People with small gardens want a robotic lawn mower that they can set up in an afternoon and then leave alone. It lives outdoors with its charging base from spring to autumn. It mows in short trips, keeps to the lawn and goes back to charge by itself. Children, pets and bare feet may be near it, so it must stop when touched, lifted or told to.

A garden brand sells it online at the cheap end of the market. Mower and base travel in one carton, are dropped on the way, and sometimes come back. The owner should be able to change blades, wheels, battery and outer cover with simple hand tools, and to carry the mower with one hand.

The maker moulds plastic garden appliances. It has no painting or welding line and assembles by hand. Its largest press takes a piece of 700 × 500 mm.

| Need | Target or limit |
|---|---|
| Volume | 20,000 a year |
| Lawn | 500 m², slopes to 20° |
| Cutting width | 180 mm |
| Cutting height | at least 30 to 50 mm, in steps of 10 mm or less |
| Mowing time per charge | 1 hour |
| Mower, length × width × height | 650 × 420 × 300 mm at most |
| Base with mower docked, cord aside | 800 × 500 mm at most |
| Mass, mower and base together | 11 kg at most |
| Supply | 28 V class; the brand's mains adapter gives 29.4 V, 2 A through a round 5 mm cord |
| Touching an obstacle | noticed at 20 N or less |
| Weather | IP24 |
| Safety | IEC 60335-2-107 |

## Design

## What the lawn asks for

I allot 8.2 kg to the mower and 1.7 kg to the base. On 20° the slope pulls with 8.2 × 9.81 × sin 20° = 28 N. Rolling in grass adds about 11 N, at an assumed 0.15 of the load. On wheels of 95 mm radius, each of two drives needs 39 × 0.095 / 2 = 1.9 N m.

At 0.5 m/s, a 180 mm cut sweeps 0.5 × 0.18 × 3,600 = 324 m² an hour. Three one-hour trips a day sweep 972 m², nearly twice the lawn, so random paths will do.

Three loads come from people and ground: a jerk on the carrying handle (twice the weight, 160 N), a wheel dropping off a kerb (three times half the weight, 120 N), and a hand forcing the height dial against its stop (I take 2 N m).

## Five choices that set the layout

| Question | Taken | Set aside, and why |
|---|---|---|
| Keeping to the lawn | wire loop, two pickup coils | satellite or camera guidance: too dear here |
| Wheels | two driven behind, two casters ahead | four driven: two more 420 g gearmotors bring 9.9 kg to 10.7 before their mounts |
| Noticing a touch | shell floating on rubber posts | rigid body, sensing motor current: rated torque already pushes with 2 × 3 / 0.095 = 63 N |
| Cutting height | cutter moves in the body | wheels move: even 20 mm of lift takes 14 mm high charging contacts off their mates |
| Blades | three small ones on pivots | one rigid bar: it meets a stone with the whole rotor behind it |

The disc stands 178 mm ahead of the axle. Its shield, 98 mm in radius, then ends at x = 80, just ahead of the tub's deep rear part at x = 74. A swivelling caster passes the shield by about 23 mm.

## Wheel drives that keep mud and shocks out of the gearbox

Each drive is a bought 36 mm planetary gearmotor, 3 N m rated, lying across the rear. Each is 110.5 mm long from a face at y = 116, which leaves 11 mm between their ends.

The wheel's middle lies 36 mm outside the gearbox face. Hung on the motor's shaft, it would tilt the gearbox with 120 × 0.036 = 4.3 N m. So a 12 mm stainless spindle runs in two 6001 bearings, 8 mm apart at their centres, behind a lip seal. The outer one takes 120 × 26 / 8 = 390 N, far below a 6001's static rating of over 2 kN. A 4 mm cross pin drives the wheel, and one M5 screw under the hub cap frees it.

## A cutter that rises without opening the body

A brushless motor gives 0.2 N m at 2,900 rpm, or 61 W. Each blade weighs about 2.5 g and pulls outward with 0.0025 × 304² × 0.0725 = 17 N. The motor is screwed to an aluminium plate that closes its cup and sheds heat into the draught over the disc.

The cup slides in a fixed drum and rests by two lugs on a stepped ring. Five level steps, 7.5 mm apart, give 25 to 55 mm; being level, they cannot be turned by the weight. The keypad lies above the cutter, so the dial sits further back and drives the ring through a pinion and an idler, two turns to one. A rubber bellows closes the moving gap. The shield's skirt rides with the disc.

## Touch, lift and stop

Four posts of 70 Shore rubber, 16 mm thick and 49 mm free, carry the shell. Bending gives 12 × 5.5 × 3,217 / 49³ = 1.8 N/mm each; with shear I estimate 1.35, or 5.4 for the four. A bump counts from 2 mm, which is 11 N on the level. Driving down 20°, where the shell hangs 0.7 mm forward, it takes 5.4 × 2.7 = 15 N; counted from 3 mm, it would take 5.4 × 3.7 = 20 N, with no margin. A sideways push at x = 189 − (111² + 129²) / 204 = 47, by the wheels, only turns the shell about its nose magnet and goes unnoticed; a second magnet with sensors at the tail must catch it.

Both casters drop 6 mm when the mower is lifted level or by its nose, and magnets on their stems leave their Hall sensors. The 98 × 37 mm stop bar works at 5 to 9 N and moves a magnet too, so these sensors need no hole in the body. A lost magnet reads as a pressed bar. These signals cut the motor supply in hardware. So does a tilt sensor on the main board, which is there for lifts by the shell; its angle is to be set by test, with a dummy foot under the raised edge. Raised by the carrying handle under its tail, though, the mower keeps its weight on the casters and the blades run on: the tilt sensor has to let the lawn's 20° pass, and by then the rear wheels, 313 mm behind the casters, are 313 × sin 20° = 107 mm up. A sensor in the handle must cut that supply as soon as a hand takes hold.

## Finding the contacts

The base's track narrows until the casters have 10 mm to each side. Nose contacts 34 mm wide accept that. Two sprung arms press on them with about 2.8 N each: 5.1 N of spring × 20 mm / 37 mm.

The 29.4 V adapter fixes the pack at 29.4 / 4.2 = 7 cells. At 3 Ah that is 7 × 3.6 × 3 = 76 Wh. At 2 A a refill takes an hour and a half at the least, and the diode in the charging line draws out its end.

## Pieces, materials and processes

At 20,000 a year, moulds pay for nearly everything. Without a paint line, colour comes from the plastic.

| Pieces | Material | Process, and what it asks |
|---|---|---|
| Shell, deck, nose, stop unit, arms | ASA, for sunlight | injection moulding; draft, slides for side holes |
| Lids | dark PC | injection moulding |
| Tub, drum, shield, wheels | PP-GF30 | injection moulding; tyres moulded over the wheels |
| Bearing housings, motor cup | PBT-GF30 | injection moulding; bearing seats then bored |
| Pinion, idler; cam ring; cutting disc | acetal; PA6; PA6-GF30 | injection moulding |
| Base plate, head | PP | injection moulding, each in one piece |
| Body seal; posts, bellows | silicone; EPDM | rubber moulding |
| Motor plates, heat plate, blades, contacts | galvanised steel, aluminium, stainless, brass | stamping |
| Spindles, disc hub | stainless, aluminium | turning |
| Caster stems, contact rods | stainless, brass | bending |

Motors, battery, bearings, shaft seals, O-rings, magnets, switch, plugs and all screws but the blades' are bought.

## Leads, assembly and repair

Leads lie in forks on the tub's walls, away from gears and seal. The blade motor's leads have slack for 30 mm of travel, and a ribbon and the main switch's leads join deck and tub. The shell's charging leads end in one sealed M8 plug.

The tub is filled first: drives, casters, drum, ring, cutter, boards. The deck is built up apart. Two pins place it before its pinion meets the idler, and 14 screws squeeze the seal. Battery, wheels and shell follow. The owner reaches blades and battery from below, and unplugs the shell before pulling it off its posts.

## Check against the brief

| Target | Verdict |
|---|---|
| 20,000 a year, cheap | processes suit it; not costed |
| 500 m² | met by sweep rate, 972 m² a day if trips last the hour; real coverage to be tested |
| 20° slope | torque met, 1.9 of 3 N m; grip on wet grass to be tested |
| 180 mm cut | met: 2 × (64 + 26) = 180 mm, pivot radius and blade |
| 30 to 50 mm, steps to 10 | met: 25 to 55, steps of 7.5 |
| 1 hour | missed at the cutter's full 61 W; average draw to be tested |
| Mower size | met: about 550 × 380 × 258 mm of 650 × 420 × 300 |
| Docked size | met: about 651 × 471 mm of 800 × 500 |
| 11 kg | met by estimate: 9.9 kg |
| Adapter | met in voltage (7 × 4.2 = 29.4 V), current (2 A through a 3 A plug) and cord (5 mm bushing); a full charge to be tested |
| Touch at 20 N | 11 N on the level and 15 N driving down 20° by estimate, at the price of more false stops in thick grass; missed for sideways pushes by the wheels; to be tested |
| Stopping when lifted, IEC 60335-2-107 | missed: lifted by the handle, the mower's blades run on; the rest to be tested |
| IP24, carton drops | to be tested |
| Press | met: largest piece 635 × 471 mm of 700 × 500 |
| Simple hand tools | met: 3 mm hex key for blades and wheels, screwdriver for hub caps and battery hatch, none for the cover |
| Carrying by one hand | handle drawn; its stress under the 160 N jerk to be worked out |
| Set up in an afternoon | to be timed |

These weak spots stay open:

- **Mowing time.** 76 Wh lasts an hour only if the average draw stays at 76 W; cells of 2 Ah in the same size would hold 7 × 3.6 × 2 = 50 Wh, enough for only 50 W. At full load the cutter alone draws 61 / 0.8 = 76 W, at an assumed efficiency of 80%, so with the wheels the hour is missed there, and tall grass means shorter trips. The pack must hold more, or the brand must agree to such trips.
- **Hard bumps.** At 0.5 m/s the mower carries 8.2 × 0.5² / 2 = 1.0 J. The posts take at least 5.4 × 10² / 2 = 270 N mm, or 0.27 J, in 10 mm of float. Ribs must take the rest, and their strength has yet to be calculated.
- **Height train.** Raising the cutter needs about 0.45 N m at the dial by estimate, and the shield's ribs stay only 1 mm below the tub at the highest cut. The tolerances in that gap, and the teeth and stops under the dial's 2 N m, need sums before release.

## Blades that run on when the tail is lifted

The model that follows doesn't yet have the handle's sensor. To be worked out are what the fingers move or touch there, how its signal passes the tub's wall without a hole, and how it answers to gloves, rain and packed grass. It holds up the mower's release, for the sake of fingers and feet, and so do the second bump magnet and its sensors, still missing at the tail, and the tests of the tilt sensor's angle and of the bump. The average draw must be tested before anyone is promised an hour, and at the cutter's full load none may be promised.

design.py (build123d, millimetres) builds the pieces and their assembly, and ends with product, the parts list, where each made piece names the folder of its shop programs. Its other words: bodies: what moves as one, the first standing still; joins: how the copies of a body hold; joints: a tree, each at 0 in the pose drawn; after: joints that move first; holds_by: the pair that keeps a setting, or hand, or load; lifts_off: kept on by its weight, or free to be pulled out; stops: copies that meet at the end of a range; couples: gears, screws, belts and cables; followers: pushed along until they touch; springs: their two ends; cables: drawn only; order: each copy with the way it comes from, and how far; show: about six seconds of the product at work; stands: false if it is held, hung or bolted down; mounted: what a wall, door or bench holds; comes_out: pulls right out; slings: cloth or cord fast to two bodies; bends: pressed aside as the other moves; yearly: how many are made in a year; spec: the ratings, loads, sizes and flows of such a product; turn: leaves its place by turning; drives: what moves each axis; tools: tool points with their payload; unit: two parts of one bought reducer or screw. Part 1 of 4:

FILE: design.py
"""Robotic lawn mower, 28 V, 180 mm cut, docked on its charging base. x is forward, y to the left; the rear axle lies over the origin."""

import functools
import math

from build123d import *


WALL, SHELL_WALL, LID_WALL = 3.0, 3.5, 2.5  # deck, tub and base; shell; lids
DRAFT = 0.6  # bosses, ribs and bores
SIDES, QUARTERS = (1, -1), (45, 135, 225, 315)  # left and right; four screws on a circle
RING_LEAD = 0.35, 1.0  # the lead-in of what is pushed into or over an O-ring: depth and length
TRACK_Z = 15.0  # the wheels stand on the base at this height

# Thread-forming screws: diameter, length, pilot, clearance hole, boss
BIG_D, BIG_L, BIG_PILOT, BIG_CLEAR, BIG_BOSS = 3.5, 13.0, 2.8, 3.9, 7.5
SMALL_D, SMALL_L, SMALL_PILOT, SMALL_CLEAR, SMALL_BOSS = 2.9, 9.5, 2.3, 3.3, 6.0

# Rear wheels
WHEEL_R, TREAD_R, RIM_R, TYRE_W = 95.0, 89.5, 84.0, 30.0
WHEEL_Y, AXLE_Z = 152.0, TRACK_Z + WHEEL_R
RING_R, RING_TOP = 69.0, 17.0  # the bead of the wheel round the hub cap
LUGS, SPOKES = 24, 5
CAP_CATCH, CAP_BARB, CAP_NOTCH = 4.0, 0.5, 14.0  # the hub cap's barbs catch under this level and stand out so far; its pry notch, in degrees from a barb

# Wheel drives, measured outward from the gearmotor's face
DRIVE_Y = 116.0
GEARMOTOR_D, GEARBOX_L, CAN_L, ENCODER_L = 36.0, 39.5, 57.0, 14.0
GEARMOTOR_PCD, GEARMOTOR_PILOT, MOTOR_SHAFT_D, MOTOR_FLAT = 28.0, 22.0, 8.0, 3.0
PLATE_T, PLATE_R, PLATE_PIN_R, PLATE_SCREW_HOLE, PLATE_PIN_HOLE = 1.21, 22.5, 19.0, 3.2, 3.1
DRIVE_SCREWS = [(x, y) for x in (-28.0, 28.0) for y in (-16.0, 16.0)]
SPINDLE_D, BEARING_OD, BEARING_W, BEARING_Z = 12.0, 28.0, 8.0, 6.0  # two 6001
SEAL_OD, SEAL_W, SEAL_Z = 22.0, 7.0, 23.0
COLLAR_D, COLLAR_Z, SOCKET_END = 15.0, 4.0, 21.0  # the spindle's collar, and the floor of its socket for the flatted shaft
SEAT_D, SEAT_Z = 11.95, (33.0, 46.9)  # the wheel's seat, over which the bearings slip, and its ends
DRIVE_PIN, DRIVE_PIN_L, DRIVE_PIN_Z = 4.0, 36.0, 35.5  # the cross pin that drives the wheel

# Tub and deck
BODY_X, BODY_Y, BODY_CORNER, SEAM_Z = (-88.0, 372.0), 108.0, 24.0, 144.0
TUB_DRAFT, REAR_FLOOR, FRONT_FLOOR, STEP_X = 1.5, 58.0, 102.0, (58.0, 74.0)
GROOVE_W, GROOVE_DEPTH, SEAL_CORD, FLANGE_W, EAR = 4.5, 3.0, 3.8, 7.0, 11.0
BODY_SCREWS = [(x, s * (BODY_Y + EAR)) for x in (-55.0, 45.0, 150.0, 250.0, 345.0) for s in SIDES] + [(x, s * y) for x, y in ((BODY_X[0] - EAR, 64.0), (BODY_X[1] + EAR, 45.0)) for s in SIDES]
HANDLE_X, HANDLE_Y, HANDLE_Z = -118.0, 55.0, 108.0  # the carrying handle under the tail
POCKET_X, POCKET_Y, POCKET_TOP, PACK_PAD = (-71.3, -42.7), 68.8, 130.0, (20.0, 80.0, 4.0)  # battery pocket, with 0.8 of play all round at its roof, and the foam pad between pack and roof
HATCH_SCREWS = [(x, s * 80.0) for x in (-69.0, -45.0) for s in SIDES]
HATCH_GAP, PACK_Z = 2.5, REAR_FLOOR + 0.5  # the foam gasket as squeezed; foot of the battery
CELLS, CELL_PITCH, PACK_H = 7, 19.4, 68.8
CHARGE_Z, CHARGE_HOLE = 124.0, 10.2  # the M8 socket for the shell's charging leads, in the tub's front wall
FORK_SLOT, FORK_XS, FORK_Y, FORK_Z = (4.4, 1.6, 14.0), (290.0, 215.0, 140.0), 94.0, 140.0  # cable forks along the tub's sides; their slot's mouth, foot and depth
BATTERY_FORK_X, MOTOR_FORK = -30.0, (-31.0, 55.0, 128.0)
SPINE_Z = 238.0
SPINE_LINE = [(150.0, SPINE_Z), (200.0, 231.0), (260.0, 218.0), (322.0, 201.0), (380.0, 181.0)]  # the lids' seat, in (x, z)
# The deck, as rows of (x, y, z) from the rear to the nose: foot, edge of the shelf, foot of the spine, head of the spine
DECK = [
    [(-88, 0, 140), (-88, 108, 140), (-30, 108, 140), (60, 108, 140), (150, 108, 140), (215, 108, 140), (270, 108, 140), (320, 108, 140), (372, 108, 140), (372, 0, 140)],
    [(-86, 0, 178), (-86, 106, 178), (-30, 105, 204), (60, 105, 211), (150, 105, 206), (215, 105, 201), (270, 104, 192), (320, 104, 179), (370, 102, 160), (370, 0, 172)],
    [(-57, 0, 220), (-57, 73, 220), (-20, 73, 224), (60, 74, 226), (150, 73, 224), (215, 71, 219), (270, 67, 209), (320, 60, 196), (359, 47, 181), (360, 0, 180)],
    [(-53, 0, 250), (-53, 70, 250), (-20, 71, 250), (60, 72, 250), (150, 71, 250), (215, 69, 250), (268, 65, 250), (318, 58, 250), (356, 45, 250), (357, 0, 250)],
]
# Raised fields on the deck's shelves: corners of their top faces
FIELDS = [
    [(160, 64, 232), (212, 64, 227), (196, 94, 214), (150, 96, 216)],
    [(218, 64, 225), (265, 62, 215), (254, 86, 207), (207, 91, 213)],
    [(271, 60, 213), (308, 56, 203), (304, 75, 198), (264, 79, 207)],
]
BUTTRESS = [(84, 66, 237), (122, 66, 236), (102, 99, 217), (96, 99, 217)]
BUTTRESS_RIB = 3.6, 2.0  # along its rear edge: width and height
FLUTES, FLUTE_PITCH, FLUTE_AT = 11, 4.4, (359.8, 0.0, 187.5)  # in the deck's edge, under the nose
RAIN_AT, RAIN_PITCH, RAIN_Z = (68.0, -83.0), 7.0, 223.5
ELECTRODES = [(RAIN_AT[0] + s * RAIN_PITCH / 2, RAIN_AT[1], RAIN_Z) for s in SIDES]
CONSOLE_X, CONSOLE_Y = (140.0, 222.0), 44.0
KEYS = [(x, y) for x in (172.0, 196.0) for y in (-14.0, 14.0)]
LAMPS = [(155.0, y) for y in (-12.0, 0.0, 12.0)]
KEY_D, LAMP_D, TACT_H = 11.0, 3.0, 5.1
SWITCH_AT, SWITCH_PANEL, BOOT_T = (242.0, 0.0, 226.0), 2.0, 0.5  # the main switch, the deck under it and its boot's flange as squeezed
VENT_AT, VENT_D, MEMBRANE = (15.0, 42.0), 5.0, (12.0, 0.3)  # the body breathes and the buzzer sounds through a membrane under the rear lid
CUP_BORE, CUP_DEPTH, LONG_L = 8.4, 2.5, 13.0  # where a screw passes through the deck, its boss stands in a cup with an O-ring
CATCHES, CATCH_Z, CATCH_GAP, MAGNET = [(150.0, 54.0), (15.0, -42.0)], SPINE_Z + 3.6, 0.3, (8.0, 3.0)  # a pair of magnets holds each lid shut

# Lids, stop frame and nose: x; y and z of the knee; y and z of the top edge; crown
CANOPY = [(-10, 70, 242, 57, 257, 3), (30, 70, 244, 57, 260, 3), (85, 71, 245, 58, 260, 3), (140, 70, 243, 57, 256, 3), (224, 68, 230, 54, 242, 3), (292, 63, 214, 51, 226, 3), (326, 57, 204, 46, 217, 3)]
CANOPY_TAIL, CANOPY_NOSE = (-48, 69, 241, 57, 253, 3), (346, 47, 193, 37, 211, 2)
FRAME_X, LID_GAP = (30.0, 140.0), 0.4
FRAME_SCREWS = [(x, s * 56.0) for x in (52.0, 122.0) for s in SIDES]
NOSE_X, NOSE_Y = 299.0, 41.0
NOSE_SCREWS, NOSE_FOOT = [(338.0, s * 27.0) for s in SIDES], 197.2
FRONT_HINGE, REAR_HINGE, FRONT_PIN, HINGE_PIN = (322.0, 212.0), (-43.5, 244.0), 4.0, 3.0
REAR_LUG_Y, REAR_LID_LUG_Y = (51.0, 56.0), (46.8, 50.0)
NOSE_LUG_Y, NOSE_INNER_LUG_Y, FRONT_LID_LUG_Y = (35.5, 40.5), (11.0, 14.0), (42.0, 46.0)
OVAL, OVAL_AT, OVAL_TILT = (11.0, 38.0), (335.0, 0.0, 216.9), 18.5
BAR_X, BAR_Y, BAR_Z, BAR_TRAVEL = (72.0, 109.0), 49.0, (253.0, 273.0), 4.0
BAR_MID, BAR_STEM_Y, BAR_SPRING_Z, BAR_MAGNET_Z = sum(BAR_X) / 2, 28.0, 263.0, 243.0
WELL_Z, TROUGH_Z = BAR_Z[0] - BAR_TRAVEL, BAR_Z[0] - 7.5  # the bar's ends go deeper than its middle, so that it trips when one end is pressed
TURRET_Y, TURRET_Z = 9.7, 246.3  # two turrets of the deck hold the Hall sensors that the bar's magnet passes
WELL_HOLES = [(0, WELL_Z, 12.6), *((s * y, z, d) for y, z, d in ((BAR_STEM_Y, WELL_Z, 7.6), (44.0, TROUGH_Z, 4.0)) for s in SIDES)]  # magnet, stems and drains: y, z, diameter
FRAME_WINDOWS, FRAME_WINDOW_Y = ((FRAME_X[0] + 12, BAR_X[0] - 3), (BAR_X[1] + 3, FRAME_X[1] - 9)), 48.0
GRIP_HALF, GRIP_Z, KNUCKLE_R = 34.0, 257.0, 9.5  # the rear lid's grip; the front lid's rounded ends

# The shell, as rows of (x, y, z) from the rear to the nose: skirt, waist, crease, root of the corner bulge, shoulder, crest, lip
HULL = [
    [(-121, 0, 30), (-113, 126, 30), (-60, 157, 30), (45, 159, 30), (85, 158, 30), (150, 153, 30), (188, 150, 30), (220, 189, 30), (300, 190, 30), (350, 189, 30), (390, 173, 30), (413, 131, 30), (428, 62, 30), (432, 0, 30)],
    [(-119, 0, 110), (-111, 124, 110), (-59, 155, 110), (45, 157, 110), (85, 156, 110), (150, 151, 110), (192, 147, 110), (232, 186, 118), (300, 187, 104), (350, 186, 96), (388, 171, 88), (411, 130, 80), (426, 61, 80), (430, 0, 80)],
    [(-117, 0, 165), (-109, 122, 165), (-58, 153, 165), (45, 155, 160), (85, 154, 155), (150, 149, 152), (218, 143, 150), (267, 181, 163), (315, 180, 155), (354, 176, 146), (385, 160, 137), (406, 127, 127), (421, 58, 127), (425, 0, 127)],
    [(-114, 0, 185), (-106, 118, 185), (-56, 150, 190), (45, 153, 190), (85, 151, 190), (152, 145, 184), (235, 136, 178), (242, 136, 179), (300, 131, 171), (349, 123, 165), (378, 115, 160), (396, 101, 155), (411, 51, 151), (415, 0, 150)],
    [(-109, 0, 200), (-100, 108, 200), (-36, 130, 233), (42, 146, 236), (90, 146, 231), (159, 140, 226), (210, 134, 220), (255, 127.5, 213), (300, 120.5, 204), (346, 113, 192), (372, 105, 182), (388, 89, 175), (402, 45, 171), (406, 0, 170)],
    [(-100, 0, 205), (-92, 92, 205), (-47, 95, 244), (43, 101, 250), (83, 132, 239), (156, 123, 236), (200, 115, 231), (242, 106.5, 224), (285, 97, 215), (330, 85, 204), (358, 73, 196), (380, 61, 189), (386, 30, 189), (388, 0, 189)],
    [(-93, 0, 202), (-86, 85, 202), (-42, 86, 231), (50, 90, 232), (90, 118, 227), (156, 111, 224), (199, 104, 220), (241, 96.5, 214), (284, 87.5, 206), (327, 76.5, 197), (353, 65, 191), (372, 53, 185), (377, 26, 185), (379, 0, 185)],
]
HULL_CORNERS, HULL_CREASES = [None, 8, 4, 2, 1.5, None, 0, 2, None, None, None, 4, 8, None], [0, 12, (5, 14), (2, 9), 2, 1.5, 0]
HULL_RUN_OUT, NOSE_FADE = (4, (6, 7, 12)), (365.0, 410.0)  # the bulge's corners end under the shoulder, and its creases fade on the nose
ARCH = [(60.0, 186.0), (88.0, 182.0), (116.0, 172.0), (121.0, 150.0), (119.0, 112.0)]  # section of the wheel arch: radius, y
ARCH_OPENING, TAIL_Z, SKIRT_LINE = 90.0, 150.0, [(230.0, 43.0), (390.0, 58.0)]
SILL = [(90.0, 110.0, 101.0), (240.0, 115.0, 88.0)]  # x, z at its root, z at its edge
SILL_Y = 175.0
WINDOW, WINDOW_Y, WINDOW_Z, CONTACT_T, CONTACT_SPAN, CONTACT_FACE = (44.0, 18.0), 99.0, 100.5, 0.76, 34.0, 2.0
POSTS = [(x, s * y, z) for x, y, z in ((78.0, 124.0, 135.0), (300.0, 134.0, 94.0)) for s in SIDES]  # seats of the shell posts
POST_D, POST_L, POST_NECK, POST_HEAD, POST_BARB = 16.0, 60.0, 10.0, 13.0, 14.0
POST_CUP, POST_COLLAR, POST_WELL, POST_DRAIN, SOCKET_BORE = 6.0, 5.0, 25.0, 3.0, 17.6  # how deep a post stands in the tub and in its ring; the front posts' wells; the ring's seat in the shell
FLOAT, SIDE_FLOAT = 10.0, 6.0
NOSE_STOP, TAIL_STOP, SIDE_STOPS, SIDE_STOP_Z = (30.0, 104.0), (35.0, 153.0), ((-45.0, 128.0), (200.0, 160.0)), 184.0  # the shell's stop ribs: y and foot at its ends; x, outer edge and foot at its sides
LEAD_SLOT = 398.0, 10.0  # in each nose rib, for a charging lead: x and depth
BUMP_AT, BUMP_MAGNET, BUMP_SENSOR_Y = (393.0, 0.0, 151.0), (15.0, 8.0), 18.0

# Casters
CASTER_X, CASTER_Y, CASTER_R, CASTER_W, TRAIL = 335.0, 84.0, 35.0, 26.0, 22.0
STEM_D, STEM_BEND, STEM_SIDE, STEM_KNEE, STEM_TOP, STEM_END = 7.94, 8.0, 24.0, 90.0, 142.0, 17.6  # 5/16 inch rod
TOWER_TOP, CASTER_DROP, HOLDER_TOP, CAP_EAR = 126.0, 6.0, 147.0, 17.0

# Cutter, set to a height of 40
DISC_X, BLADE_Z, LIFT = 178.0, TRACK_Z + 40.0, 15.0
HEADROOM = 1.0  # between shield and tub at the highest cut
BLADE_L, BLADE_W, BLADE_T, BLADE_HOLE, BLADE_END, BLADE_BEVEL, PIVOT_R, BLADES = 35.0, 18.0, 0.61, 5.7, 9.0, 20.0, 64.0, 3
SHOULDER_L, WEAR_WASHER, INSERT_L = 1.0, 0.8, 8.0  # a blade's screw bears by its shoulder and a washer on an insert in the disc
DISC_R, DISC_Z, HUB_Z, HUB_FOOT, HUB_R, HUB_PCD, HUB_TOP, HUB_GRUB_Z = 74.0, BLADE_Z + SHOULDER_L + WEAR_WASHER, 65.0, 63.0, 19.0, 28.0, 82.0, 77.0
CUP_R, CUP_Z, CUP_TOP, LUG_R, LUG_TIP = 41.0, 85.0, 170.0, 4.0, 50.0
BLADE_MOTOR_D, BLADE_MOTOR_L, BLADE_MOTOR_PCD, BLADE_MOTOR_PILOT = 57.0, 62.0, 38.0, 25.0
HEAT_PLATE_R, HEAT_PLATE_T, HEAT_NOTCH, MOTOR_BOLT_HOLE = 37.0, 3.04, 4.0, 4.5
MOTOR_Z, DRUM_PLAY, DRUM_FLANGE = CUP_Z + HEAT_PLATE_T, 0.5, 57.5
SHIELD_R, SHIELD_OPENING, SHIELD_PCD, SHIELD_SCREW_L, SQUEEZED = 98.0, 29.0, 67.0, 16.0, 1.2
COLLAR_TOP, DRUM_Z, DRUM_TOP, DRUM_PCD = 122.3, 123.5, 188.0, 128.0
MODULE, PINION_TEETH, IDLER_TEETH, CAM_TEETH, GEAR_Z, GEAR_W, GEAR_LEAD = 2.0, 30, 48, 60, 135.0, 8.0, 2.0
IDLER_X = DISC_X - MODULE * (CAM_TEETH + IDLER_TEETH) / 2
DIAL_X = IDLER_X - MODULE * (IDLER_TEETH + PINION_TEETH) / 2
CAM_STEP, STEPS, DIAL_R, DIAL_Z, TUBE_END = 36.0, 5, 25.0, SPINE_Z + 2.4, 146.0
DIAL_STEP = CAM_STEP * CAM_TEETH / PINION_TEETH
TUBE_D, TUBE_RIB_T, TUBE_RIB_REACH, TUBE_RIB_Z = 21.0, 2.3, 75.0, (185.0, 225.0)  # the pinion's tube; its ribs at their root, their reach, and their lower edge at the tube and at that reach
DIAL_GLAND, DIAL_ROOF = (17.8, 2.5), 9.5  # for an O-ring 14 x 2 round the shaft: diameter and depth; the dial's inside height
DETENT_R, DETENT_Z, DETENT_BALL, DIMPLE = 15.5, DIAL_Z + DIAL_ROOF - 1.3, 4.0, 0.9  # a ball plunger stands behind the shaft and clicks into a dimple of the dial at each height
GUIDE_PINS, GUIDE_PIN = [(DIAL_X, s * (BODY_Y + EAR)) for s in SIDES], (6.0, 14.0)  # they place the deck before the pinion meets the idler: diameter and height
KEEPERS = [(DISC_X, s * 67.0) for s in SIDES]  # washers that keep the cam ring down

# Boards: centre of the underside, size, screws from that centre
BOARD_T = 1.6
MAIN_AT, MAIN_SIZE, MAIN_HOLES = (71.0, 0.0, 152.0), (90.0, 170.0), [(x, y) for x in (-38.0, 38.0) for y in (-78.0, 78.0)]
SENSOR_AT, SENSOR_SIZE, SENSOR_HOLES = (344.0, 0.0, 151.0), (44.0, 180.0), [(-8.0, -52.0), (-8.0, 52.0)]
PANEL_AT, PANEL_SIZE, PANEL_HOLES = (146.0, 0.0, 226.9), (136.0, 68.0), [(x, y) for x in (-40.0, 1.0, 60.0) for y in (-28.0, 28.0)]
STATION_AT, STATION_SIZE, STATION_HOLES = (480.0, 0.0, 52.0), (50.0, 110.0), [(x, y) for x in (-19.0, 19.0) for y in (-49.0, 49.0)]

# Sockets on the boards, from each board's centre
MAIN_PLUGS = {"battery": (-37.0, 58.0), "left": (-37.0, 30.0), "right": (-37.0, -30.0), "switch": (37.0, 58.0), "charge": (10.0, 77.0), "panel": (37.0, 22.0), "hall": (37.0, -8.0), "blade": (37.0, -32.0), "sensor": (37.0, -60.0)}
SENSOR_PLUGS, PANEL_PLUGS = {"main": (-14.0, -28.0)}, {"main": (-14.0, 18.0), "rain": (-56.0, -22.0)}
STATION_PLUGS = {"left": (-12.0, 35.0), "right": (-12.0, -35.0), "supply": (10.0, 12.0), "loop": (10.0, -12.0)}

# Charging base
BASE_X, BASE_Y, BASE_CORNER, HEAD_Z = (-112.0, 523.0), 225.0, 32.0, 38.0
HEAD_X, HEAD_LEAN, SHOULDER_Z, SHOULDER_R = (448.0, 522.3), 7.5, 76.0, 30.0
BASE_LINE = [(-116.0, 8.0), (-98.0, TRACK_Z), (84.0, TRACK_Z), (HEAD_X[0], HEAD_Z)]  # top of the plate, in (x, z)
GUIDE_X, GUIDE_Y, GUIDE_TOP = (19.0, 105.0), (198.0, 224.0), 99.0
WELLS = [(x, s * y, r) for x, y, r in ((-66.0, 199.0, 13.0), (414.0, 199.0, 17.0)) for s in SIDES]  # for the ground stakes: x, y, radius
GRIP_X, GRIP_Y, GRIP_PITCH, BASE_SEAMS, BASE_EDGE = (-85.5, 76.5), 157.0, 9.0, (152.0, 199.0), 2.5
BASE_RIBS = (-30.0, 130.0, 215.0, 300.0, 375.0, 441.0)
FUNNEL = [(40.0, 137.0), (150.0, 137.0), (270.0, 107.0), (390.0, 107.0)]  # half of the casters' level track, which narrows to centre the nose
WIRE_NOTCH = 4.0, 1.6, 6.0  # under the plate's middle, for the boundary wire that leads the mower in: mouth, foot and depth
CURB_H, BAY_DRAINS, BAY_DRAIN_D = 6.0, [(512.0, s * 40.0) for s in SIDES], 4.0  # under the head
EYE_AT, EYE_D, EYE_TOP = (514.0, 229.0), 12.0, 45.0
HEAD = [(131.0, HEAD_Z), (130.6, SHOULDER_Z), (119.0, 136.0)]  # half of its outline, in (y, z)
HEAD_SCREWS, HEAD_BOSS_Z = [(x, s * 90.0) for x in (480.0, 505.0) for s in SIDES], 116.0
SNOUT_X, SNOUT_Y = 440.0, 104.0
ARM_PIVOT, ARM_Z, ARM_R, ARM_SWING, ARM_SPRING_Y, ARM_BACK = (448.0, 68.0), (92.0, 102.0), 68.0, 6.0, 88.0, 438.0
ROD_D, ROD_Z, ROD_BEND, ROD_LEG, ROD_THREAD, ROD_ANGLES = 4.0, 101.0, 4.0, 11.5, 8.0, (169.0, 208.0)  # the arms' contact rods
HEAD_WINDOW, WINDOW_LIP, ARM_LEAD_HOLE = (34.0, 13.0), 3.4, 10.0  # half of the window behind the cover, the lip round it, and the hole that passes an arm lead's plug
COVER_Y, COVER_Z, COVER_DEPTH, COVER_WALL, COVER_SCREW_Y, CORD_AT = 66.0, (44.0, 98.0), 6.0, 2.0, 52.0, (12.0, 66.0)


# ---------------------------------------------------------------- sculpted surfaces
def chain(points, marks, closed=False, smooth=()):
    """Poles of cubic arcs through the points. A mark is None where the line runs on smoothly, 0 at a sharp corner, or the size of a blend (a pair: on the sides, and on the nose)."""
    n = len(points)
    marks = [m[0] + (m[1] - m[0]) * min(max((p.X - NOSE_FADE[0]) / (NOSE_FADE[1] - NOSE_FADE[0]), 0), 1) if isinstance(m, tuple) else m for m, p in zip(marks, points)]
    spans = [(i, (i + 1) % n) for i in range(n if closed else n - 1)]

    def way(i):
        if marks[i] is not None and i not in smooth and n - i not in smooth:
            return None
        a, b = points[i] - points[i - 1], points[(i + 1) % n] - points[i]
        return (a.normalized() * b.length + b.normalized() * a.length).normalized()

    def part_of(c, t0, t1):
        def blossom(*ts):
            row = c
            for t in ts:
                row = [a + (b - a) * t for a, b in zip(row, row[1:])]
            return row[0]
        return [blossom(t0, t0, t0), blossom(t0, t0, t1), blossom(t0, t1, t1), blossom(t1, t1, t1)]

    arcs = []
    for i, j in spans:
        chord = points[j] - points[i]
        line, u, v = chord.normalized(), way(i), way(j)
        u, v = (w if w is not None else line if o is None else line * 2 * line.dot(o) - o for w, o in ((u, v), (v, u)))
        arc = [points[i], points[i] + u * chord.length / 3, points[j] - v * chord.length / 3, points[j]]
        arcs.append(part_of(arc, min((marks[i] or 0) / chord.length, 0.4), 1 - min((marks[j] or 0) / chord.length, 0.4)))
    poles = [arcs[0][0]]
    for k, (_, j) in enumerate(spans):
        poles += arcs[k][1:]
        if marks[j]:
            a, b = arcs[k][3], arcs[(k + 1) % len(arcs)][0]
            poles += [a + (points[j] - a) * 2 / 3, b + (points[j] - b) * 2 / 3, b]
    return poles


def both_sides(half):
    """The closed line of which this is the left half."""
    half = [Vector(p) for p in half]
    return half + [Vector(p.X, -p.Y, p.Z) for p in half[-2:0:-1]]


def inset(rows, wall):
    """The net of points that lies a wall's thickness inside this one."""
    n, out = len(rows[0]), []
    for i, row in enumerate(rows):
        out.append([])
        for j, p in enumerate(row):
            ups = [(rows[k][j] - p) * (k - i) for k in (i - 1, i + 1) if 0 <= k < len(rows)]
            normals = [a.cross(b).normalized() for a in (p - row[j - 1], row[(j + 1) % n] - p) for b in ups]
            shift = Vector()
            for _ in range(25):
                shift += sum((m * (wall - shift.dot(m)) for m in normals), Vector()) / len(normals)
            out[-1].append(p + shift)
    return out


def level(row, z, grow=0.0):
    """The row laid flat at height z, and widened by grow."""
    n = len(row)
    sides = [Vector(row[j - 1].Y - row[(j + 1) % n].Y, row[(j + 1) % n].X - row[j - 1].X).normalized() for j in range(n)]
    return [Vector(p.X, p.Y, z) + s * grow for p, s in zip(row, sides)]


def skin(rows, round_marks, row_marks, blends=True, run_out=(0, ())):
    """A solid whose surface runs through a net of closed rows; the first and the last row are flat. run_out: the row from which these corners are smooth."""
    round_marks, row_marks = ([m if blends or m is None else 0 for m in marks] for marks in (round_marks + round_marks[-2:0:-1], row_marks))
    net = [chain(column, row_marks) for column in zip(*(chain(row, round_marks, True, run_out[1] * (k >= run_out[0])) for k, row in enumerate(rows)))]
    faces = [Face.make_bezier_surface([column[j:j + 4] for column in net[i:i + 4]]) for i in range(0, len(net) - 1, 3) for j in range(0, len(net[0]) - 1, 3)]
    caps = [Face(Wire([Edge.make_bezier(*(column[end] for column in net[i:i + 4])) for i in range(0, len(net) - 1, 3)])) for end in (0, -1)]
    return Solid(Shell(faces + caps))


def side_prism(points, half_width=400.0, smooth=()):
    """An outline in (x, z), drawn out to both sides; the corners numbered in smooth are given as (number, radius)."""
    with BuildPart() as prism:
        with BuildSketch(Plane.XZ) as outline:
            Polygon(*points, align=None)
            for k, radius in smooth:
                fillet(outline.vertices().sort_by_distance((*points[k], 0))[0], radius)
        extrude(amount=half_width, both=True)
    return prism.part


# ---------------------------------------------------------------- moulded features
def slope(length, degrees=DRAFT):
    return abs(length) * math.tan(math.radians(degrees))


def polar(radius, degrees):
    return radius * math.cos(math.radians(degrees)), radius * math.sin(math.radians(degrees))


def turned(*points):
    """A solid of revolution about z, from its (radius, z) outline."""
    with BuildPart() as solid:
        with BuildSketch(Plane.XZ):
            Polygon(*points, align=None)
        revolve(axis=Axis.Z)
    return solid.part


def ring(bore_d, outer_d, height):
    return turned((bore_d / 2, 0), (outer_d / 2, 0), (outer_d / 2, height), (bore_d / 2, height))


def peg(d, root, tip, draft=DRAFT):
    """A drafted boss or core, d across at its tip."""
    return turned((0, root), (d / 2 + slope(tip - root, draft), root), (d / 2, tip), (0, tip))


def led_peg(d, root, tip):
    """A drafted peg whose tip is led into an O-ring."""
    depth, length = RING_LEAD
    return turned((0, root), (d / 2 + slope(tip - root), root), (d / 2 + slope(length), tip + math.copysign(length, root - tip)), (d / 2 - depth, tip), (0, tip))


def bore(d, mouth, end, lead=0.4):
    """A plain hole with a lead-in at its mouth."""
    way = math.copysign(lead, end - mouth)
    return turned((0, mouth), (d / 2 + lead, mouth), (d / 2, mouth + way), (d / 2, end), (0, end))


def pilot(d, mouth, end):
    """A drafted hole for a thread-forming screw, d across at half its depth."""
    more = slope(end - mouth) / 2
    return turned((0, mouth), (d / 2 + more + 0.3, mouth), (d / 2 + more, mouth + math.copysign(0.3, end - mouth)), (d / 2 - more, end), (0, end))


def block(xs, ys, root, tip, corner=0.0, draft=1.0):
    """A drafted block, of the given size at its root."""
    with BuildPart() as solid:
        for z, less in ((root, 0), (tip, slope(tip - root, draft))):
            with BuildSketch(Plane.XY.offset(z)), Locations((sum(xs) / 2, sum(ys) / 2)):
                size = abs(xs[1] - xs[0]) - 2 * less, abs(ys[1] - ys[0]) - 2 * less
                RectangleRounded(*size, max(corner - less, 0.2)) if corner else Rectangle(*size)
        loft(ruled=True)
    return solid.part


def span(half, middle=0.0):
    return middle - half, middle + half


def wider(ends, by):
    return ends[0] - by, ends[1] + by


def up(x, y, z):
    return Location((x, y, z))


def down(x, y, z):
    return Location((x, y, z), (180, 0, 0))


def across(x, z, side=1):
    """A place whose z axis points sideways, to the left or the right."""
    return Plane((x, 0, z), x_dir=(side, 0, 0), z_dir=(0, side, 0)).location


def lengthwise(y, z):
    """A place whose z axis points forward; its x is the mower's y."""
    return Plane((0, y, z), x_dir=(0, 1, 0), z_dir=(1, 0, 0)).location


def at_each(spots, shape):
    return [shape.moved(spot if isinstance(spot, Location) else Location(spot)) for spot in spots]


def holes_of(at, holes):
    return [(at[0] + x, at[1] + y) for x, y in holes]


def gear_face(teeth, backlash=0.3, addendum=MODULE):
    """Involute spur gear, 20 degrees, with a tooth on +x."""
    pitch = MODULE * teeth / 2
    base, root, tip = pitch * math.cos(math.radians(20)), pitch - 1.25 * MODULE, pitch + addendum
    involute = lambda r: math.tan(math.acos(base / r)) - math.acos(base / r)
    half = lambda r: math.degrees((math.pi * MODULE - backlash) / 4 / pitch + involute(pitch) - involute(max(r, base)))
    edges = []
    for a in (k * 360 / teeth for k in range(teeth)):
        edges += [Edge.make_three_point_arc(*(polar(r, a - half(r)) for r in (root, pitch, tip))), Edge.make_line(polar(tip, a - half(tip)), polar(tip, a + half(tip))),
                  Edge.make_three_point_arc(*(polar(r, a + half(r)) for r in (tip, pitch, root))), Edge.make_line(polar(root, a + half(root)), polar(root, a + 360 / teeth - half(root)))]
    return Face(Wire(edges))


def pointed_gear(teeth, back, front):
    """Its teeth run out in points at its front, so that they find their way into mesh."""
    knee = front - math.copysign(GEAR_LEAD, front - back)
    faces = [gear_face(teeth), gear_face(teeth), gear_face(teeth, 5.0, 0.5)]
    with BuildPart() as gear:
        loft([face.moved(Location((0, 0, z))) for face, z in zip(faces, (back, knee, front))], ruled=True)
    return gear.part


def wedge_slot(mouth, foot, depth, half_length):
    """A slot along y that narrows downward from z = 0, and pinches the leads that are pushed into it."""
    return side_prism([(-mouth / 2, 0), (-foot / 2, -depth), (foot / 2, -depth), (mouth / 2, 0)], half_length)


# ---------------------------------------------------------------- floating shell
def window_plane(side=1):
    """The flat of the nose that carries a charging contact; z points out of the shell."""
    a, b, c = (Vector(p[0], side * p[1], p[2]) for p in (HULL[1][11], HULL[1][12], HULL[2][11]))
    normal = (c - a).cross(b - a).normalized() * side
    x = a.X - ((side * WINDOW_Y - a.Y) * normal.Y + (WINDOW_Z - a.Z) * normal.Z) / normal.X
    return Plane((x, side * WINDOW_Y, WINDOW_Z), x_dir=(a - b) * side, z_dir=normal)


def hull(wall):
    rows = [both_sides(row) for row in HULL]
    if not wall:
        rows[-1] = [p + (p - q).normalized() * 3 for p, q in zip(rows[-1], rows[-2])]
        return skin(rows + [level(rows[-1], 150, -2)], HULL_CORNERS, HULL_CREASES + [0], run_out=HULL_RUN_OUT)
    inner = inset(rows, wall)
    past_lip = [p + (p - q) * 0.5 for p, q in zip(rows[-1], inner[-1])]
    return skin([level(inner[0], 25)] + inner[1:] + [past_lip, level(past_lip, 300, -3)], HULL_CORNERS, HULL_CREASES + [0, 0], False, HULL_RUN_OUT)


def wheel_arch(wall):
    """The left arch: its section runs over the axle and down two legs that spread for draft."""
    section = [(r - wall * (k > 1), y - wall * (1 if k < 3 else 0 if k == 3 else 1)) for k, (r, y) in enumerate(ARCH)]
    with BuildPart() as arch:
        with BuildSketch(Plane.XY.rotated((0, -3, 0))) as outline:
            Polygon(*section, (section[0][0], section[-1][1]), align=None)
            fillet(outline.vertices().sort_by_distance((*section[2], 0))[0], 6 - wall)
        first = arch.pending_faces[0]
        revolve(axis=Axis((0, 0, 0), (0, -1, 0)), revolution_arc=174)
        for face, lean in ((first, 1), (first.rotate(Axis.Y, -174), -1)):
            extrude(face, 70 + wall, dir=(lean * math.sin(math.radians(3)), 0, -math.cos(math.radians(3))))
    return arch.part.moved(Location((0, 0, AXLE_Z)))


def sill(wall):
    with BuildPart() as ledge:
        for x, root, edge in SILL:
            with BuildSketch(Plane.YZ.offset(x + wall * (1 if x > 200 else -1))) as outline:
                Polygon((135 - wall, 28 - wall), (SILL_Y + 2.5 - wall, 28 - wall), (SILL_Y - wall, edge - wall), (135 - wall, root + 4 - wall), align=None)
                fillet(outline.vertices().sort_by_distance((SILL_Y, edge, 0))[0], 4 - wall)
        loft(ruled=True)
    return ledge.part


@functools.cache
def shell_body(wall):
    """The shell as one solid; with a wall, the room inside it."""
    with BuildPart() as body:
        add(hull(wall))
        for piece in (wheel_arch(wall), sill(wall)):
            add([piece, piece.mirror(Plane.XZ)])
    return body.part


@functools.cache
def shell_cutaway():
    """All that lies under the shell's rim: behind the wheels, round them, and under the rising skirt."""
    rear = math.degrees(math.asin((TAIL_Z - AXLE_Z) / ARCH_OPENING))
    on_arch = lambda a: (polar(ARCH_OPENING, a)[0], AXLE_Z + polar(ARCH_OPENING, a)[1])
    leg = (on_arch(4)[0] + slope(on_arch(4)[1] - SKIRT_LINE[0][1], 4), SKIRT_LINE[0][1])
    with BuildPart() as cut:
        with BuildSketch(Plane.XZ):
            with BuildLine():
                ThreePointArc(on_arch(180 - rear), on_arch(90), on_arch(4))
                Polyline(on_arch(4), leg, *SKIRT_LINE, (600, SKIRT_LINE[1][1]), (600, -50), (-300, -50), (-300, TAIL_Z), on_arch(180 - rear))
            make_face()
        extrude(amount=400, both=True)
    return cut.part


def window_cut(side):
    """It widens outward, so that its slide can draw along x."""
    with BuildPart() as cut:
        for z, flare in ((-SHELL_WALL - 2, 0), (0.2 - SHELL_WALL, 0), (0.5, SHELL_WALL)):
            with BuildSketch(window_plane(side).offset(z)):
                RectangleRounded(WINDOW[0] + 0.1 + 0.6 * flare, WINDOW[1] + 0.1 + 0.3 * flare, 3)
        loft(ruled=True)
    return cut.part


def under_roof():
    """What lies under the middle of the shell's wall: bosses and ribs end there."""
    middle = inset([both_sides(row) for row in HULL], SHELL_WALL * 0.7)
    return skin([level(middle[0], 25)] + middle[1:] + [level(middle[-1], 140, -1)], HULL_CORNERS, HULL_CREASES + [0], False, HULL_RUN_OUT)


def deck_wall(axis, z):
    """Where the deck's wall stands at a height: its x at the tail, or its y at the side."""
    foot, shelf = (row[3 * axis] for row in DECK[:2])
    return foot[axis] + (shelf[axis] - foot[axis]) * (z - foot[2]) / (shelf[2] - foot[2])


@functools.cache
def shell_fittings():
    """Sockets for the posts, the bump magnet's boss, and the ribs that end the shell's float on the body."""
    (nose_y, nose_foot), (tail_y, tail_foot), roof = NOSE_STOP, TAIL_STOP, 250
    rib = lambda xs, ys, foot: block(xs, ys, foot, roof, draft=-DRAFT)
    nose_x = BODY_X[1] + FLANGE_W + FLOAT + slope(SEAM_Z + WALL - nose_foot)
    with BuildPart() as fittings:
        for x, y, z in POSTS:
            mouth = z + POST_L + WALL
            with Locations((x, y)):
                add(peg(SOCKET_BORE + 4.4, roof, mouth))
                add(peg(SOCKET_BORE - 2 * slope(roof - mouth), mouth, roof), mode=Mode.SUBTRACT)
        with Locations(BUMP_AT[:2]):
            (d, h), mouth = BUMP_MAGNET, BUMP_AT[2]
            add(peg(d + 4, 200, mouth))
            add([bore(d + 0.1, mouth, mouth + h), peg(d - 2, mouth + h, 200)], mode=Mode.SUBTRACT)
        for s in SIDES:
            add([rib((nose_x, 435), span(0.8, s * nose_y), nose_foot), rib((-130, deck_wall(0, tail_foot) - FLOAT), span(0.9, s * tail_y), tail_foot)])
            add([rib(span(0.9, x), (s * (deck_wall(1, SIDE_STOP_Z) + SIDE_FLOAT), s * edge), SIDE_STOP_Z) for x, edge in SIDE_STOPS])
            add(wedge_slot(3.0, 1.5, LEAD_SLOT[1], 3).moved(down(LEAD_SLOT[0], s * nose_y, nose_foot)), mode=Mode.SUBTRACT)
        add(under_roof(), mode=Mode.INTERSECT)
    return fittings.part


@functools.cache
def make_shell():
    with BuildPart() as shell:
        add(shell_body(0))
        add(shell_body(SHELL_WALL), mode=Mode.SUBTRACT)
        add([shell_cutaway(), *(window_cut(s) for s in SIDES)], mode=Mode.SUBTRACT)
        add(shell_fittings())
    return shell.part


def make_socket_ring():
    """Bonded into the shell; the post's head snaps through it, and its collar holds the post's end upright."""
    neck, post, spigot = POST_NECK / 2, POST_D / 2, SOCKET_BORE / 2 - 0.1
    with BuildPart() as ring:
        with BuildSketch(Plane.XZ):
            Polygon((neck + 0.8, 0), (post + 0.05, 0), (post + 0.15, 0.6 - POST_COLLAR), (post + 0.7, -POST_COLLAR), (post + 2.3, -POST_COLLAR), (post + 2.5, WALL),
                    (spigot, WALL), (spigot - 0.05, 6.6), (spigot - 0.35, 7), (spigot - 1.55, 7), (spigot - 1.65, WALL), (neck, WALL), (neck, 1.2), align=None)
        revolve(axis=Axis.Z)
    return ring.part


def make_shell_post():
    """Rubber post of 70 Shore, with a barb that is pulled through the tub and a head that snaps into the shell.
    The four give 5.4 N/mm: a slope of 20 degrees shifts the shell 0.7 mm, the charging arms 1 mm, and a bump counts from 2 mm."""
    neck, r, head, barb, top = POST_NECK / 2 - 0.05, POST_D / 2, POST_HEAD / 2, POST_BARB / 2, POST_L + WALL
    with BuildPart() as post:
        with BuildSketch(Plane.XZ):
            with BuildLine():
                Polyline((0, -12), (3, -12), (barb, -4.6), (barb, -WALL), (neck, -WALL), (neck, 0), (r - 0.6, 0), (r, 0.6), (r, POST_L - 0.6), (r - 0.6, POST_L), (neck, POST_L), (neck, top), (head, top))
                RadiusArc((head, top), (0, top + 6), -head - 0.1)
                Line((0, top + 6), (0, -12))
            make_face()
        revolve(axis=Axis.Z)
    return post.part


TRAY_DEPTH, TRAY_WALL = 7.0, 1.6
TRAY_SLOT = 28.0, 1.5  # a slot in the floor frees each long wall, so that its barb can give: length and width
TRAY_SLOT_Y = WINDOW[1] / 2 - 0.1 - TRAY_WALL - TRAY_SLOT[1] / 2
TAB_W, TAB_HOLE, TAB_HOLE_AT = 6.3, 1.7, 4.3  # as plated, the contact's legs are tabs 6.3 x 0.8 to IEC 61210, with the hole that a locking receptacle catches in
TAB_LUG = (0.6, 1.0)  # lugs staked out of the legs' edges behind the tray hold the contact while its lead is pushed on: height and length


def make_contact_surround():
    body = WINDOW[0] / 2 - 0.1, WINDOW[1] / 2 - 0.1
    with BuildPart() as surround:
        add(block(span(body[0] + 2.2), span(body[1] + 2.2), 0, 1.2, 4.5, 10))
        add(block(span(body[0]), span(body[1]), 0, -TRAY_DEPTH, 3))
        add(block(span(body[0] - TRAY_WALL), span(body[1] - TRAY_WALL), 1.2, TRAY_WALL - TRAY_DEPTH, 1.6), mode=Mode.SUBTRACT)
        add([block(span(TRAY_SLOT[0] / 2), span(TRAY_SLOT[1] / 2, s * TRAY_SLOT_Y), 1.2, -TRAY_DEPTH) for s in SIDES], mode=Mode.SUBTRACT)
        with BuildSketch(Plane.YZ):  # barbs
            Polygon((body[1] - 0.5, -SHELL_WALL - 0.25), (body[1] + 0.5, -SHELL_WALL - 0.25), (body[1] + 0.5, -SHELL_WALL - 0.7), (body[1] - 0.5, -TRAY_DEPTH + 0.5), align=None)
            mirror(about=Plane.YZ)
        extrude(amount=5, both=True)
        with Locations(*[(s * (CONTACT_SPAN - CONTACT_T) / 2, 0, -TRAY_DEPTH) for s in SIDES]):
            Box(CONTACT_T + 0.1, TAB_W + 0.1, 2 * TRAY_WALL, mode=Mode.SUBTRACT)
    return surround.part


CONTACT_W, CONTACT_LEG, STRIP_BEND = 14.0, 16.5, 0.8


def make_nose_contact(staked=True):
    with BuildPart() as contact:
        with BuildSketch(Plane.XZ) as section:
            with Locations((0, CONTACT_FACE)):
                RectangleRounded(CONTACT_SPAN, 2 * CONTACT_LEG, STRIP_BEND + CONTACT_T, align=(Align.CENTER, Align.MAX))
            with Locations((0, CONTACT_FACE - CONTACT_T)):
                RectangleRounded(CONTACT_SPAN - 2 * CONTACT_T, 2 * CONTACT_LEG, STRIP_BEND, align=(Align.CENTER, Align.MAX), mode=Mode.SUBTRACT)
            Rectangle(2 * CONTACT_SPAN, 2 * CONTACT_LEG, mode=Mode.INTERSECT)
        extrude(amount=CONTACT_W / 2, both=True)
        with BuildSketch(Plane.YZ):  # the shoulders seat on the tray's floor
            tab, seat = TAB_W / 2, TRAY_WALL - TRAY_DEPTH
            lug = [(tab, -TRAY_DEPTH), (tab + TAB_LUG[0], -TRAY_DEPTH), (tab, -TRAY_DEPTH - TAB_LUG[1])] if staked else []
            Polygon((CONTACT_W, seat), (tab, seat), *lug, (tab, -2 * CONTACT_LEG), (CONTACT_W, -2 * CONTACT_LEG), align=None)
            mirror(about=Plane.YZ)
            with Locations((0, TAB_HOLE_AT - CONTACT_LEG)):
                Circle(TAB_HOLE / 2)
        extrude(amount=CONTACT_SPAN, both=True, mode=Mode.SUBTRACT)
    return contact.part


# ---------------------------------------------------------------- deck
def under_spine(drop=0.0):
    """All that lies under the lids' seat, which steps down just ahead of the rear hinge."""
    line = [(-200, SPINE_Z - 3), (REAR_HINGE[0] + 8 + drop, SPINE_Z - 3), (REAR_HINGE[0] + 11 + drop, SPINE_Z), *SPINE_LINE]
    return side_prism([(x, z - drop) for x, z in line] + [(600, line[-1][1] - drop), (600, 0), (-200, 0)])


def spine_z(x):
    (x0, z0), (x1, z1) = next(pair for pair in zip(SPINE_LINE, SPINE_LINE[1:]) if x <= pair[1][0])
    return min(z0 + (z1 - z0) * (x - x0) / (x1 - x0), SPINE_Z)


def field(corners, wall):
    """A raised field of the left shelf, drafted down into the deck; with a wall, its hollow."""
    points = [Vector(p) for p in corners]
    top = Plane(sum(points, Vector()) / 4, z_dir=(points[3] - points[1]).cross(points[2] - points[0]) * -1)
    with BuildPart() as raised:
        for z, grow in ((170, 5), (240, 0)):
            with BuildSketch(Plane.XY.offset(z)) as outline:
                Polygon(*[(p.X, p.Y) for p in points], align=None)
                offset(amount=grow - wall - 0.6, kind=Kind.INTERSECTION)
        loft(ruled=True)
        split(bisect_by=top.offset(-wall), keep=Keep.BOTTOM)
        if not wall:
            fillet(raised.edges().filter_by(lambda e: e.center().Z > 171), 1.8)
    return raised.part


def buttress_rib():
    (width, height), head, foot = BUTTRESS_RIB, Vector(BUTTRESS[0]), Vector(BUTTRESS[-1])
    with BuildPart() as rib:
        with BuildSketch(Plane(head + Vector(width / 2 + 1, 0, 0), x_dir=(1, 0, 0), z_dir=(0, -1, 0))):
            Trapezoid(width + 1, 2 * height, 80)
        extrude(amount=(foot - head).length - 2, dir=foot - head)
    return rib.part


def deck_body(wall):
    rows = [both_sides(row) for row in DECK]
    if wall:
        rows = inset(rows, wall)
        rows[0], rows[-1] = level(rows[0], 135), level(rows[-1], 250)
    fields = [field(corners, wall) for corners in (*FIELDS, BUTTRESS)] + ([] if wall else [buttress_rib()])
    with BuildPart() as body:
        add(skin(rows, [None, BODY_CORNER - 4 - wall, None, None, None, None, None, None, 14 - wall, None], [0, 0 if wall else 4, 0, 0]))
        add([*fields, *(raised.mirror(Plane.XZ) for raised in fields), block(span(8.6 - wall, RAIN_AT[0]), span(5.2 - wall * 0.8, RAIN_AT[1]), 210, RAIN_Z - wall, 5 - wall, 2)])
        add(under_spine(wall), mode=Mode.INTERSECT)
        add([block(wider(CONSOLE_X, 1 - wall), span(CONSOLE_Y + 1 - wall), 190, SPINE_Z - wall, 8 - wall), block(span(22 - wall, SWITCH_AT[0] - 4), span(19 - wall), 190, SWITCH_AT[2] - min(wall, SWITCH_PANEL), 8 - wall)])
    return body.part


@functools.cache
def flange(z):
    """The flange that tub and deck share, with an ear for each screw and guide pin."""
    with BuildPart() as rim:
        with BuildSketch(Plane.XY.offset(z)):
            with Locations((sum(BODY_X) / 2, 0)):
                RectangleRounded(BODY_X[1] - BODY_X[0] + 2 * FLANGE_W, 2 * (BODY_Y + FLANGE_W), BODY_CORNER + FLANGE_W)
            with Locations(*[Location((x, y - math.copysign(EAR / 2, y)), 90) if abs(y) > BODY_Y else Location((x - math.copysign(EAR / 2, x), y)) for x, y in (*BODY_SCREWS, *GUIDE_PINS)]):
                SlotCenterToCenter(EAR, 10)
        extrude(amount=WALL)
    return rim.part


SEALED_FEET = [*((x, y, SPINE_Z) for x, y in FRAME_SCREWS), *((x, y, NOSE_FOOT) for x, y in NOSE_SCREWS)]


def tube_ribs():
    """They brace the pinion's tube against the deck's sides and tail, so that the teeth stay in mesh."""
    (foot, end), under = TUBE_RIB_Z, SPINE_Z - WALL
    with BuildPart() as ribs:
        with PolarLocations(0, 3, 90, 270):
            add(block((0, TUBE_RIB_REACH + WALL), span(TUBE_RIB_T / 2), under + 1, foot - 1, draft=DRAFT))
        add(turned((0, foot), (TUBE_D / 2, foot), (TUBE_RIB_REACH, end), (TUBE_RIB_REACH, SPINE_Z), (0, SPINE_Z)), mode=Mode.INTERSECT)
    return ribs.part.moved(Location((DIAL_X, 0)))

@functools.cache
def make_deck():
    under, panel_top, gland_top = SPINE_Z - WALL, PANEL_AT[2] + BOARD_T, DIAL_Z - 0.3
    turrets, detent = [(BAR_MID, s * TURRET_Y) for s in SIDES], [(DIAL_X - DETENT_R, 0)]
    with BuildPart() as deck:
        add(deck_body(0))
        split(bisect_by=Plane.XY.offset(SEAM_Z), keep=Keep.TOP)
        add(flange(SEAM_Z))
        add(at_each(SEALED_FEET, peg(CUP_BORE + 3, -2 * WALL, CUP_DEPTH)))  # cups for the O-rings
        add(deck_body(WALL) - tube_ribs(), mode=Mode.SUBTRACT)
        # tube of the pinion with its gland, boss of the dial's detent, turrets of the stop sensors, lugs of the rear hinge, bosses of the panel board, seats for the nose's screws, cups for the magnets
        add([*at_each([(DIAL_X, 0)], peg(TUBE_D, under + 1, TUBE_END)), *at_each([(DIAL_X, 0)], peg(23, SPINE_Z - 1, gland_top)), *at_each(detent, peg(8.5, SPINE_Z - 1, DETENT_Z)),
             *at_each(turrets, block(span(4.2), span(2.95), SPINE_Z - 1, TURRET_Z, 1.5)),
             *(hinge_lug(REAR_HINGE, [s * y for y in REAR_LUG_Y], under - 2, 3.5) for s in SIDES),
             *at_each(holes_of(PANEL_AT, PANEL_HOLES), peg(SMALL_BOSS, under + 1, panel_top)), *at_each(NOSE_SCREWS, peg(7, nose_seat() + 2.8, nose_seat())),
             *at_each(CATCHES, peg(MAGNET[0] + 3.5, SPINE_Z - 2, CATCH_Z))])
        add([*at_each(SEALED_FEET, bore(CUP_BORE, CUP_DEPTH, 0)), *at_each(CATCHES, peg(MAGNET[0] + 0.1, CATCH_Z, CATCH_Z - MAGNET[1])), *at_each([(DIAL_X, 0)], bore(DIAL_GLAND[0], gland_top, gland_top - DIAL_GLAND[1])),
             *at_each(detent, bore(4.92, DETENT_Z, DETENT_Z - 5.5, 0.3)), *at_each(detent, peg(3.6, DETENT_Z - 5, SPINE_Z)), *at_each(turrets, block(span(2.7), span(1.5), under, TURRET_Z - 1.5, 0.5)),
             *at_each(GUIDE_PINS, bore(GUIDE_PIN[0] + 0.4, SEAM_Z, SEAM_Z + WALL))], mode=Mode.SUBTRACT)
        with Locations(FLUTE_AT), GridLocations(0, FLUTE_PITCH, 1, FLUTES):
            Box(1.6, 1.8, 5, mode=Mode.SUBTRACT)
        add([*at_each([(DIAL_X, 0)], peg(14.9, TUBE_END, SPINE_Z)), *(hinge_hole(REAR_HINGE, s, REAR_LUG_Y[0] - 1, HINGE_PIN - 0.1) for s in SIDES),
             *at_each(BODY_SCREWS, bore(BIG_CLEAR, SEAM_Z + WALL, SEAM_Z, 0.2)), *at_each(holes_of(PANEL_AT, PANEL_HOLES), bore(SMALL_PILOT, panel_top, SPINE_Z - 1.1)),
             *at_each(NOSE_SCREWS, bore(SMALL_CLEAR, nose_seat(), NOSE_FOOT, 0.1)), *at_each(FRAME_SCREWS, bore(SMALL_CLEAR, under, SPINE_Z, 0.2)),
             *at_each(KEYS, bore(KEY_D + 0.6, SPINE_Z, under, 0.2)), *at_each(LAMPS, bore(LAMP_D + 0.1, SPINE_Z, under, 0.2)), *at_each([SWITCH_AT], bore(20, 0, -SWITCH_PANEL, 0.2)),
             *at_each(ELECTRODES, bore(ELECTRODE[0] + 0.1, 0, -WALL, 0.2)), *at_each([VENT_AT], bore(VENT_D, SPINE_Z, under, 0.2))], mode=Mode.SUBTRACT)
        with Locations((DIAL_X, 0, SPINE_Z)), PolarLocations(DIAL_R + 3.5, STEPS, -DIAL_STEP * (STEPS - 1) / 2, DIAL_STEP * STEPS):  # a tick for each height
            Box(4, 1.2, 0.8, mode=Mode.SUBTRACT)
    return deck.part


def sealed_boss(x, y, foot):
    """Hangs from the skin into a cup of the deck; its two ribs keep the O-ring down."""
    with BuildPart() as boss:
        with Locations((x, y, foot)):
            add([led_peg(SMALL_BOSS, 24, 0), block(span(4.5), span(0.95), 24, CUP_DEPTH + 0.3, draft=DRAFT)])
        add(canopy(1.2), mode=Mode.INTERSECT)
    return boss.part


def nose_seat():
    return round(spine_z(NOSE_SCREWS[0][0]) - WALL - 1.4, 1)


def hinge_lug(hinge, ys, root, radius):
    """A lug round a hinge pin, drafted toward its root."""
    (x, z), way = hinge, math.copysign(1, hinge[1] - root)
    with BuildPart() as lug:
        add(block(span(radius + slope(z - root, 1), x), wider(sorted(ys), slope(z - root, 1)), root, z + way * radius))
        with BuildSketch(Plane.XZ):
            with Locations((x, z)):
                Circle(radius - 0.02)
            with Locations((x, z - way * 20)):
                Rectangle(40, 40)
        extrude(amount=100, both=True, mode=Mode.INTERSECT)
    return lug.part


def hinge_hole(hinge, side, start, d):
    return bore(d, 75, start).moved(across(*hinge, side))


ELECTRODE = 3.0, 11.0, 5.8, 1.6  # shank and its length, head and its height


def make_rain_electrode():
    d, length, head, height = ELECTRODE
    with BuildPart() as pin:
        with BuildSketch(Plane.XZ) as outline:
            Polygon((0, -length), (d / 2 - 0.3, -length), (d / 2, 0.5 - length), (d / 2, 0), (head / 2, 0), (head / 2, height), (0, height), align=None)
            fillet(outline.vertices().sort_by_distance((head / 2, height, 0))[0], 1.1)
        revolve(axis=Axis.Z)
    return pin.part


KEYPAD, KEYPAD_AT, KEYPAD_T, KEYPAD_CORNER = (68.0, 76.0), (182.0, 0.0, SPINE_Z), 0.5, 5.0


def keypad_holes():
    return [(x - KEYPAD_AT[0], y, d + 0.6) for spots, d in ((KEYS, KEY_D), (LAMPS, LAMP_D)) for x, y in spots]


def make_keypad():
    with BuildPart() as film:
        with BuildSketch():
            RectangleRounded(*KEYPAD, KEYPAD_CORNER)
            for x, y, d in keypad_holes():
                with Locations((x, y)):
                    Circle(d / 2, mode=Mode.SUBTRACT)
        extrude(amount=KEYPAD_T)
    return film.part


def make_key_mat():
    """Its rim is squeezed between panel board and deck, and seals their holes; each key has a pip over its switch, and each lamp a light guide."""
    web, board_top, ends, half, rim = SPINE_Z - WALL, PANEL_AT[2] + BOARD_T, (LAMPS[0][0] - 8.5, KEYS[-1][0] + 10.5), 24.5, 1.6
    with BuildPart() as mat:
        for tip in (web + 0.4, board_top - 0.6):
            add(block(ends, span(half), web, tip, 4))
        add([block(wider(ends, -rim), span(half - rim), web + 0.4, web, 4 - rim), block(wider(ends, -rim), span(half - rim), board_top - 0.6, web - 1, 4 - rim)], mode=Mode.SUBTRACT)
        with Locations(*KEYS):
            add([peg(KEY_D - 0.4, web, SPINE_Z + 2, 2), peg(3.5, web - 1, board_top + TACT_H + 0.3, 2)])
        with Locations(*LAMPS):
            add([peg(LAMP_D - 0.1, web, SPINE_Z + KEYPAD_T, 1), peg(LAMP_D - 0.4, web - 1, board_top + 2, 2)])
    return mat.part


# ---------------------------------------------------------------- lids, stop frame and nose: all cut from one skin
@functools.cache
def canopy(wall):
    def section(x, y_knee, z_knee, y_top, z_top, crown, lean):
        at = lambda y, z: (x + lean * (z_top - z), y, z)
        return both_sides([at(0, z_top + crown), at(y_top, z_top), at(y_knee, z_knee), at(y_knee + 0.6, z_knee - 16), at(0, z_knee - 16)])

    def shrunk(row):
        middle = sum(row, Vector()) / len(row)
        return [middle + (p - middle) * 0.4 for p in row]

    rows = [section(*CANOPY_TAIL, -0.1), *(section(*row, 0) for row in CANOPY), section(*CANOPY_NOSE, 0.5)]
    rows = [shrunk(rows[0]), *rows, shrunk(rows[-1])]
    if wall:
        rows = inset(rows, wall)
    return skin(rows, [None, 2, 2, 0, 0], [0, 3, *[None] * len(CANOPY), 5, 0], blends=not wall)


def slice_of(x0, x1, half_width=100.0):
    """A cut across the lids, which opens upward for draft."""
    return block((x0, x1), span(half_width), SPINE_Z, 300, draft=-DRAFT) + block((x0, x1), span(half_width), SPINE_Z, 150, draft=0)


def finger_tab(wall):
    """The raised grip at the rear end of the front lid; hollow, and open toward the stop bar."""
    with BuildPart() as tab:
        for x, foot, head, z in ((134, 39, 25, 267), (190, 22, 16.5, 250.6)):
            with BuildSketch(Plane.YZ.offset(x)):
                Polygon((-foot + 1.4 * wall, z - 16), (foot - 1.4 * wall, z - 16), (head - 0.5 * wall, z - wall), (-head + 0.5 * wall, z - wall), align=None)
        loft(ruled=True)
    return tab.part


def nose_region(gap):
    """The part of the skin that is the nose; with a gap, what the front lid leaves free."""
    x, z = FRONT_HINGE
    with BuildPart() as region:
        with BuildSketch(Plane.XZ):
            with BuildLine():
                low, middle, high = (Vector(x, z) + Vector(polar(KNUCKLE_R - gap, a)) for a in (-130 if gap else -65, -20, 58))
                ThreePointArc(low, middle, high)
                Polyline(high, high + Vector(0, 10), (400, high.Y + 10), (400, 150), (low.X + 0.6, 150), low)
            make_face()
        extrude(amount=100, both=True)
        add(slice_of(NOSE_X - 2 * gap, 400, NOSE_Y + gap))
    return region.part


def front_lid_body(wall):
    with BuildPart() as body:
        add([canopy(wall), finger_tab(wall)])
    return body.part


def front_lugs(ys):
    """Lugs of the front hinge, hanging from the skin."""
    return [hinge_lug(FRONT_HINGE, [s * y for y in ys], FRONT_HINGE[1] + 14, 4.5) & canopy(1.2) for s in SIDES]


def catch_boss(at):
    """Hangs from a lid's skin and takes its magnet."""
    mouth = CATCH_Z + CATCH_GAP
    with BuildPart() as boss:
        with Locations(at):
            add(peg(MAGNET[0] + 3, 270, mouth))
            add([peg(MAGNET[0] + 0.1, mouth, mouth + MAGNET[1]), peg(MAGNET[0] - 1.4, mouth + MAGNET[1], 270)], mode=Mode.SUBTRACT)
        add(canopy(1.2), mode=Mode.INTERSECT)
    return boss.part


@functools.cache
def make_front_lid():
    with BuildPart() as lid:
        add(front_lid_body(0))
        add(front_lid_body(LID_WALL), mode=Mode.SUBTRACT)
        add([slice_of(-100, FRAME_X[1] + LID_GAP), under_spine(), nose_region(0.8)], mode=Mode.SUBTRACT)
        add([*front_lugs(FRONT_LID_LUG_Y), catch_boss(CATCHES[0])])
        add([hinge_hole(FRONT_HINGE, s, NOSE_Y, FRONT_PIN + 0.25) for s in SIDES], mode=Mode.SUBTRACT)  # the holes run out through the sides
    return lid.part


def oval_place():
    return Location(OVAL_AT, (0, OVAL_TILT, 0))


def oval_foot():
    """The dish in the nose that the oval insert is bonded into."""
    with BuildPart() as foot:
        with BuildSketch(Plane.XY.offset(-1)):
            SlotOverall(OVAL[1] - 1, OVAL[0] - 1, rotation=90)
        extrude(amount=2, taper=-22)
    return foot.part
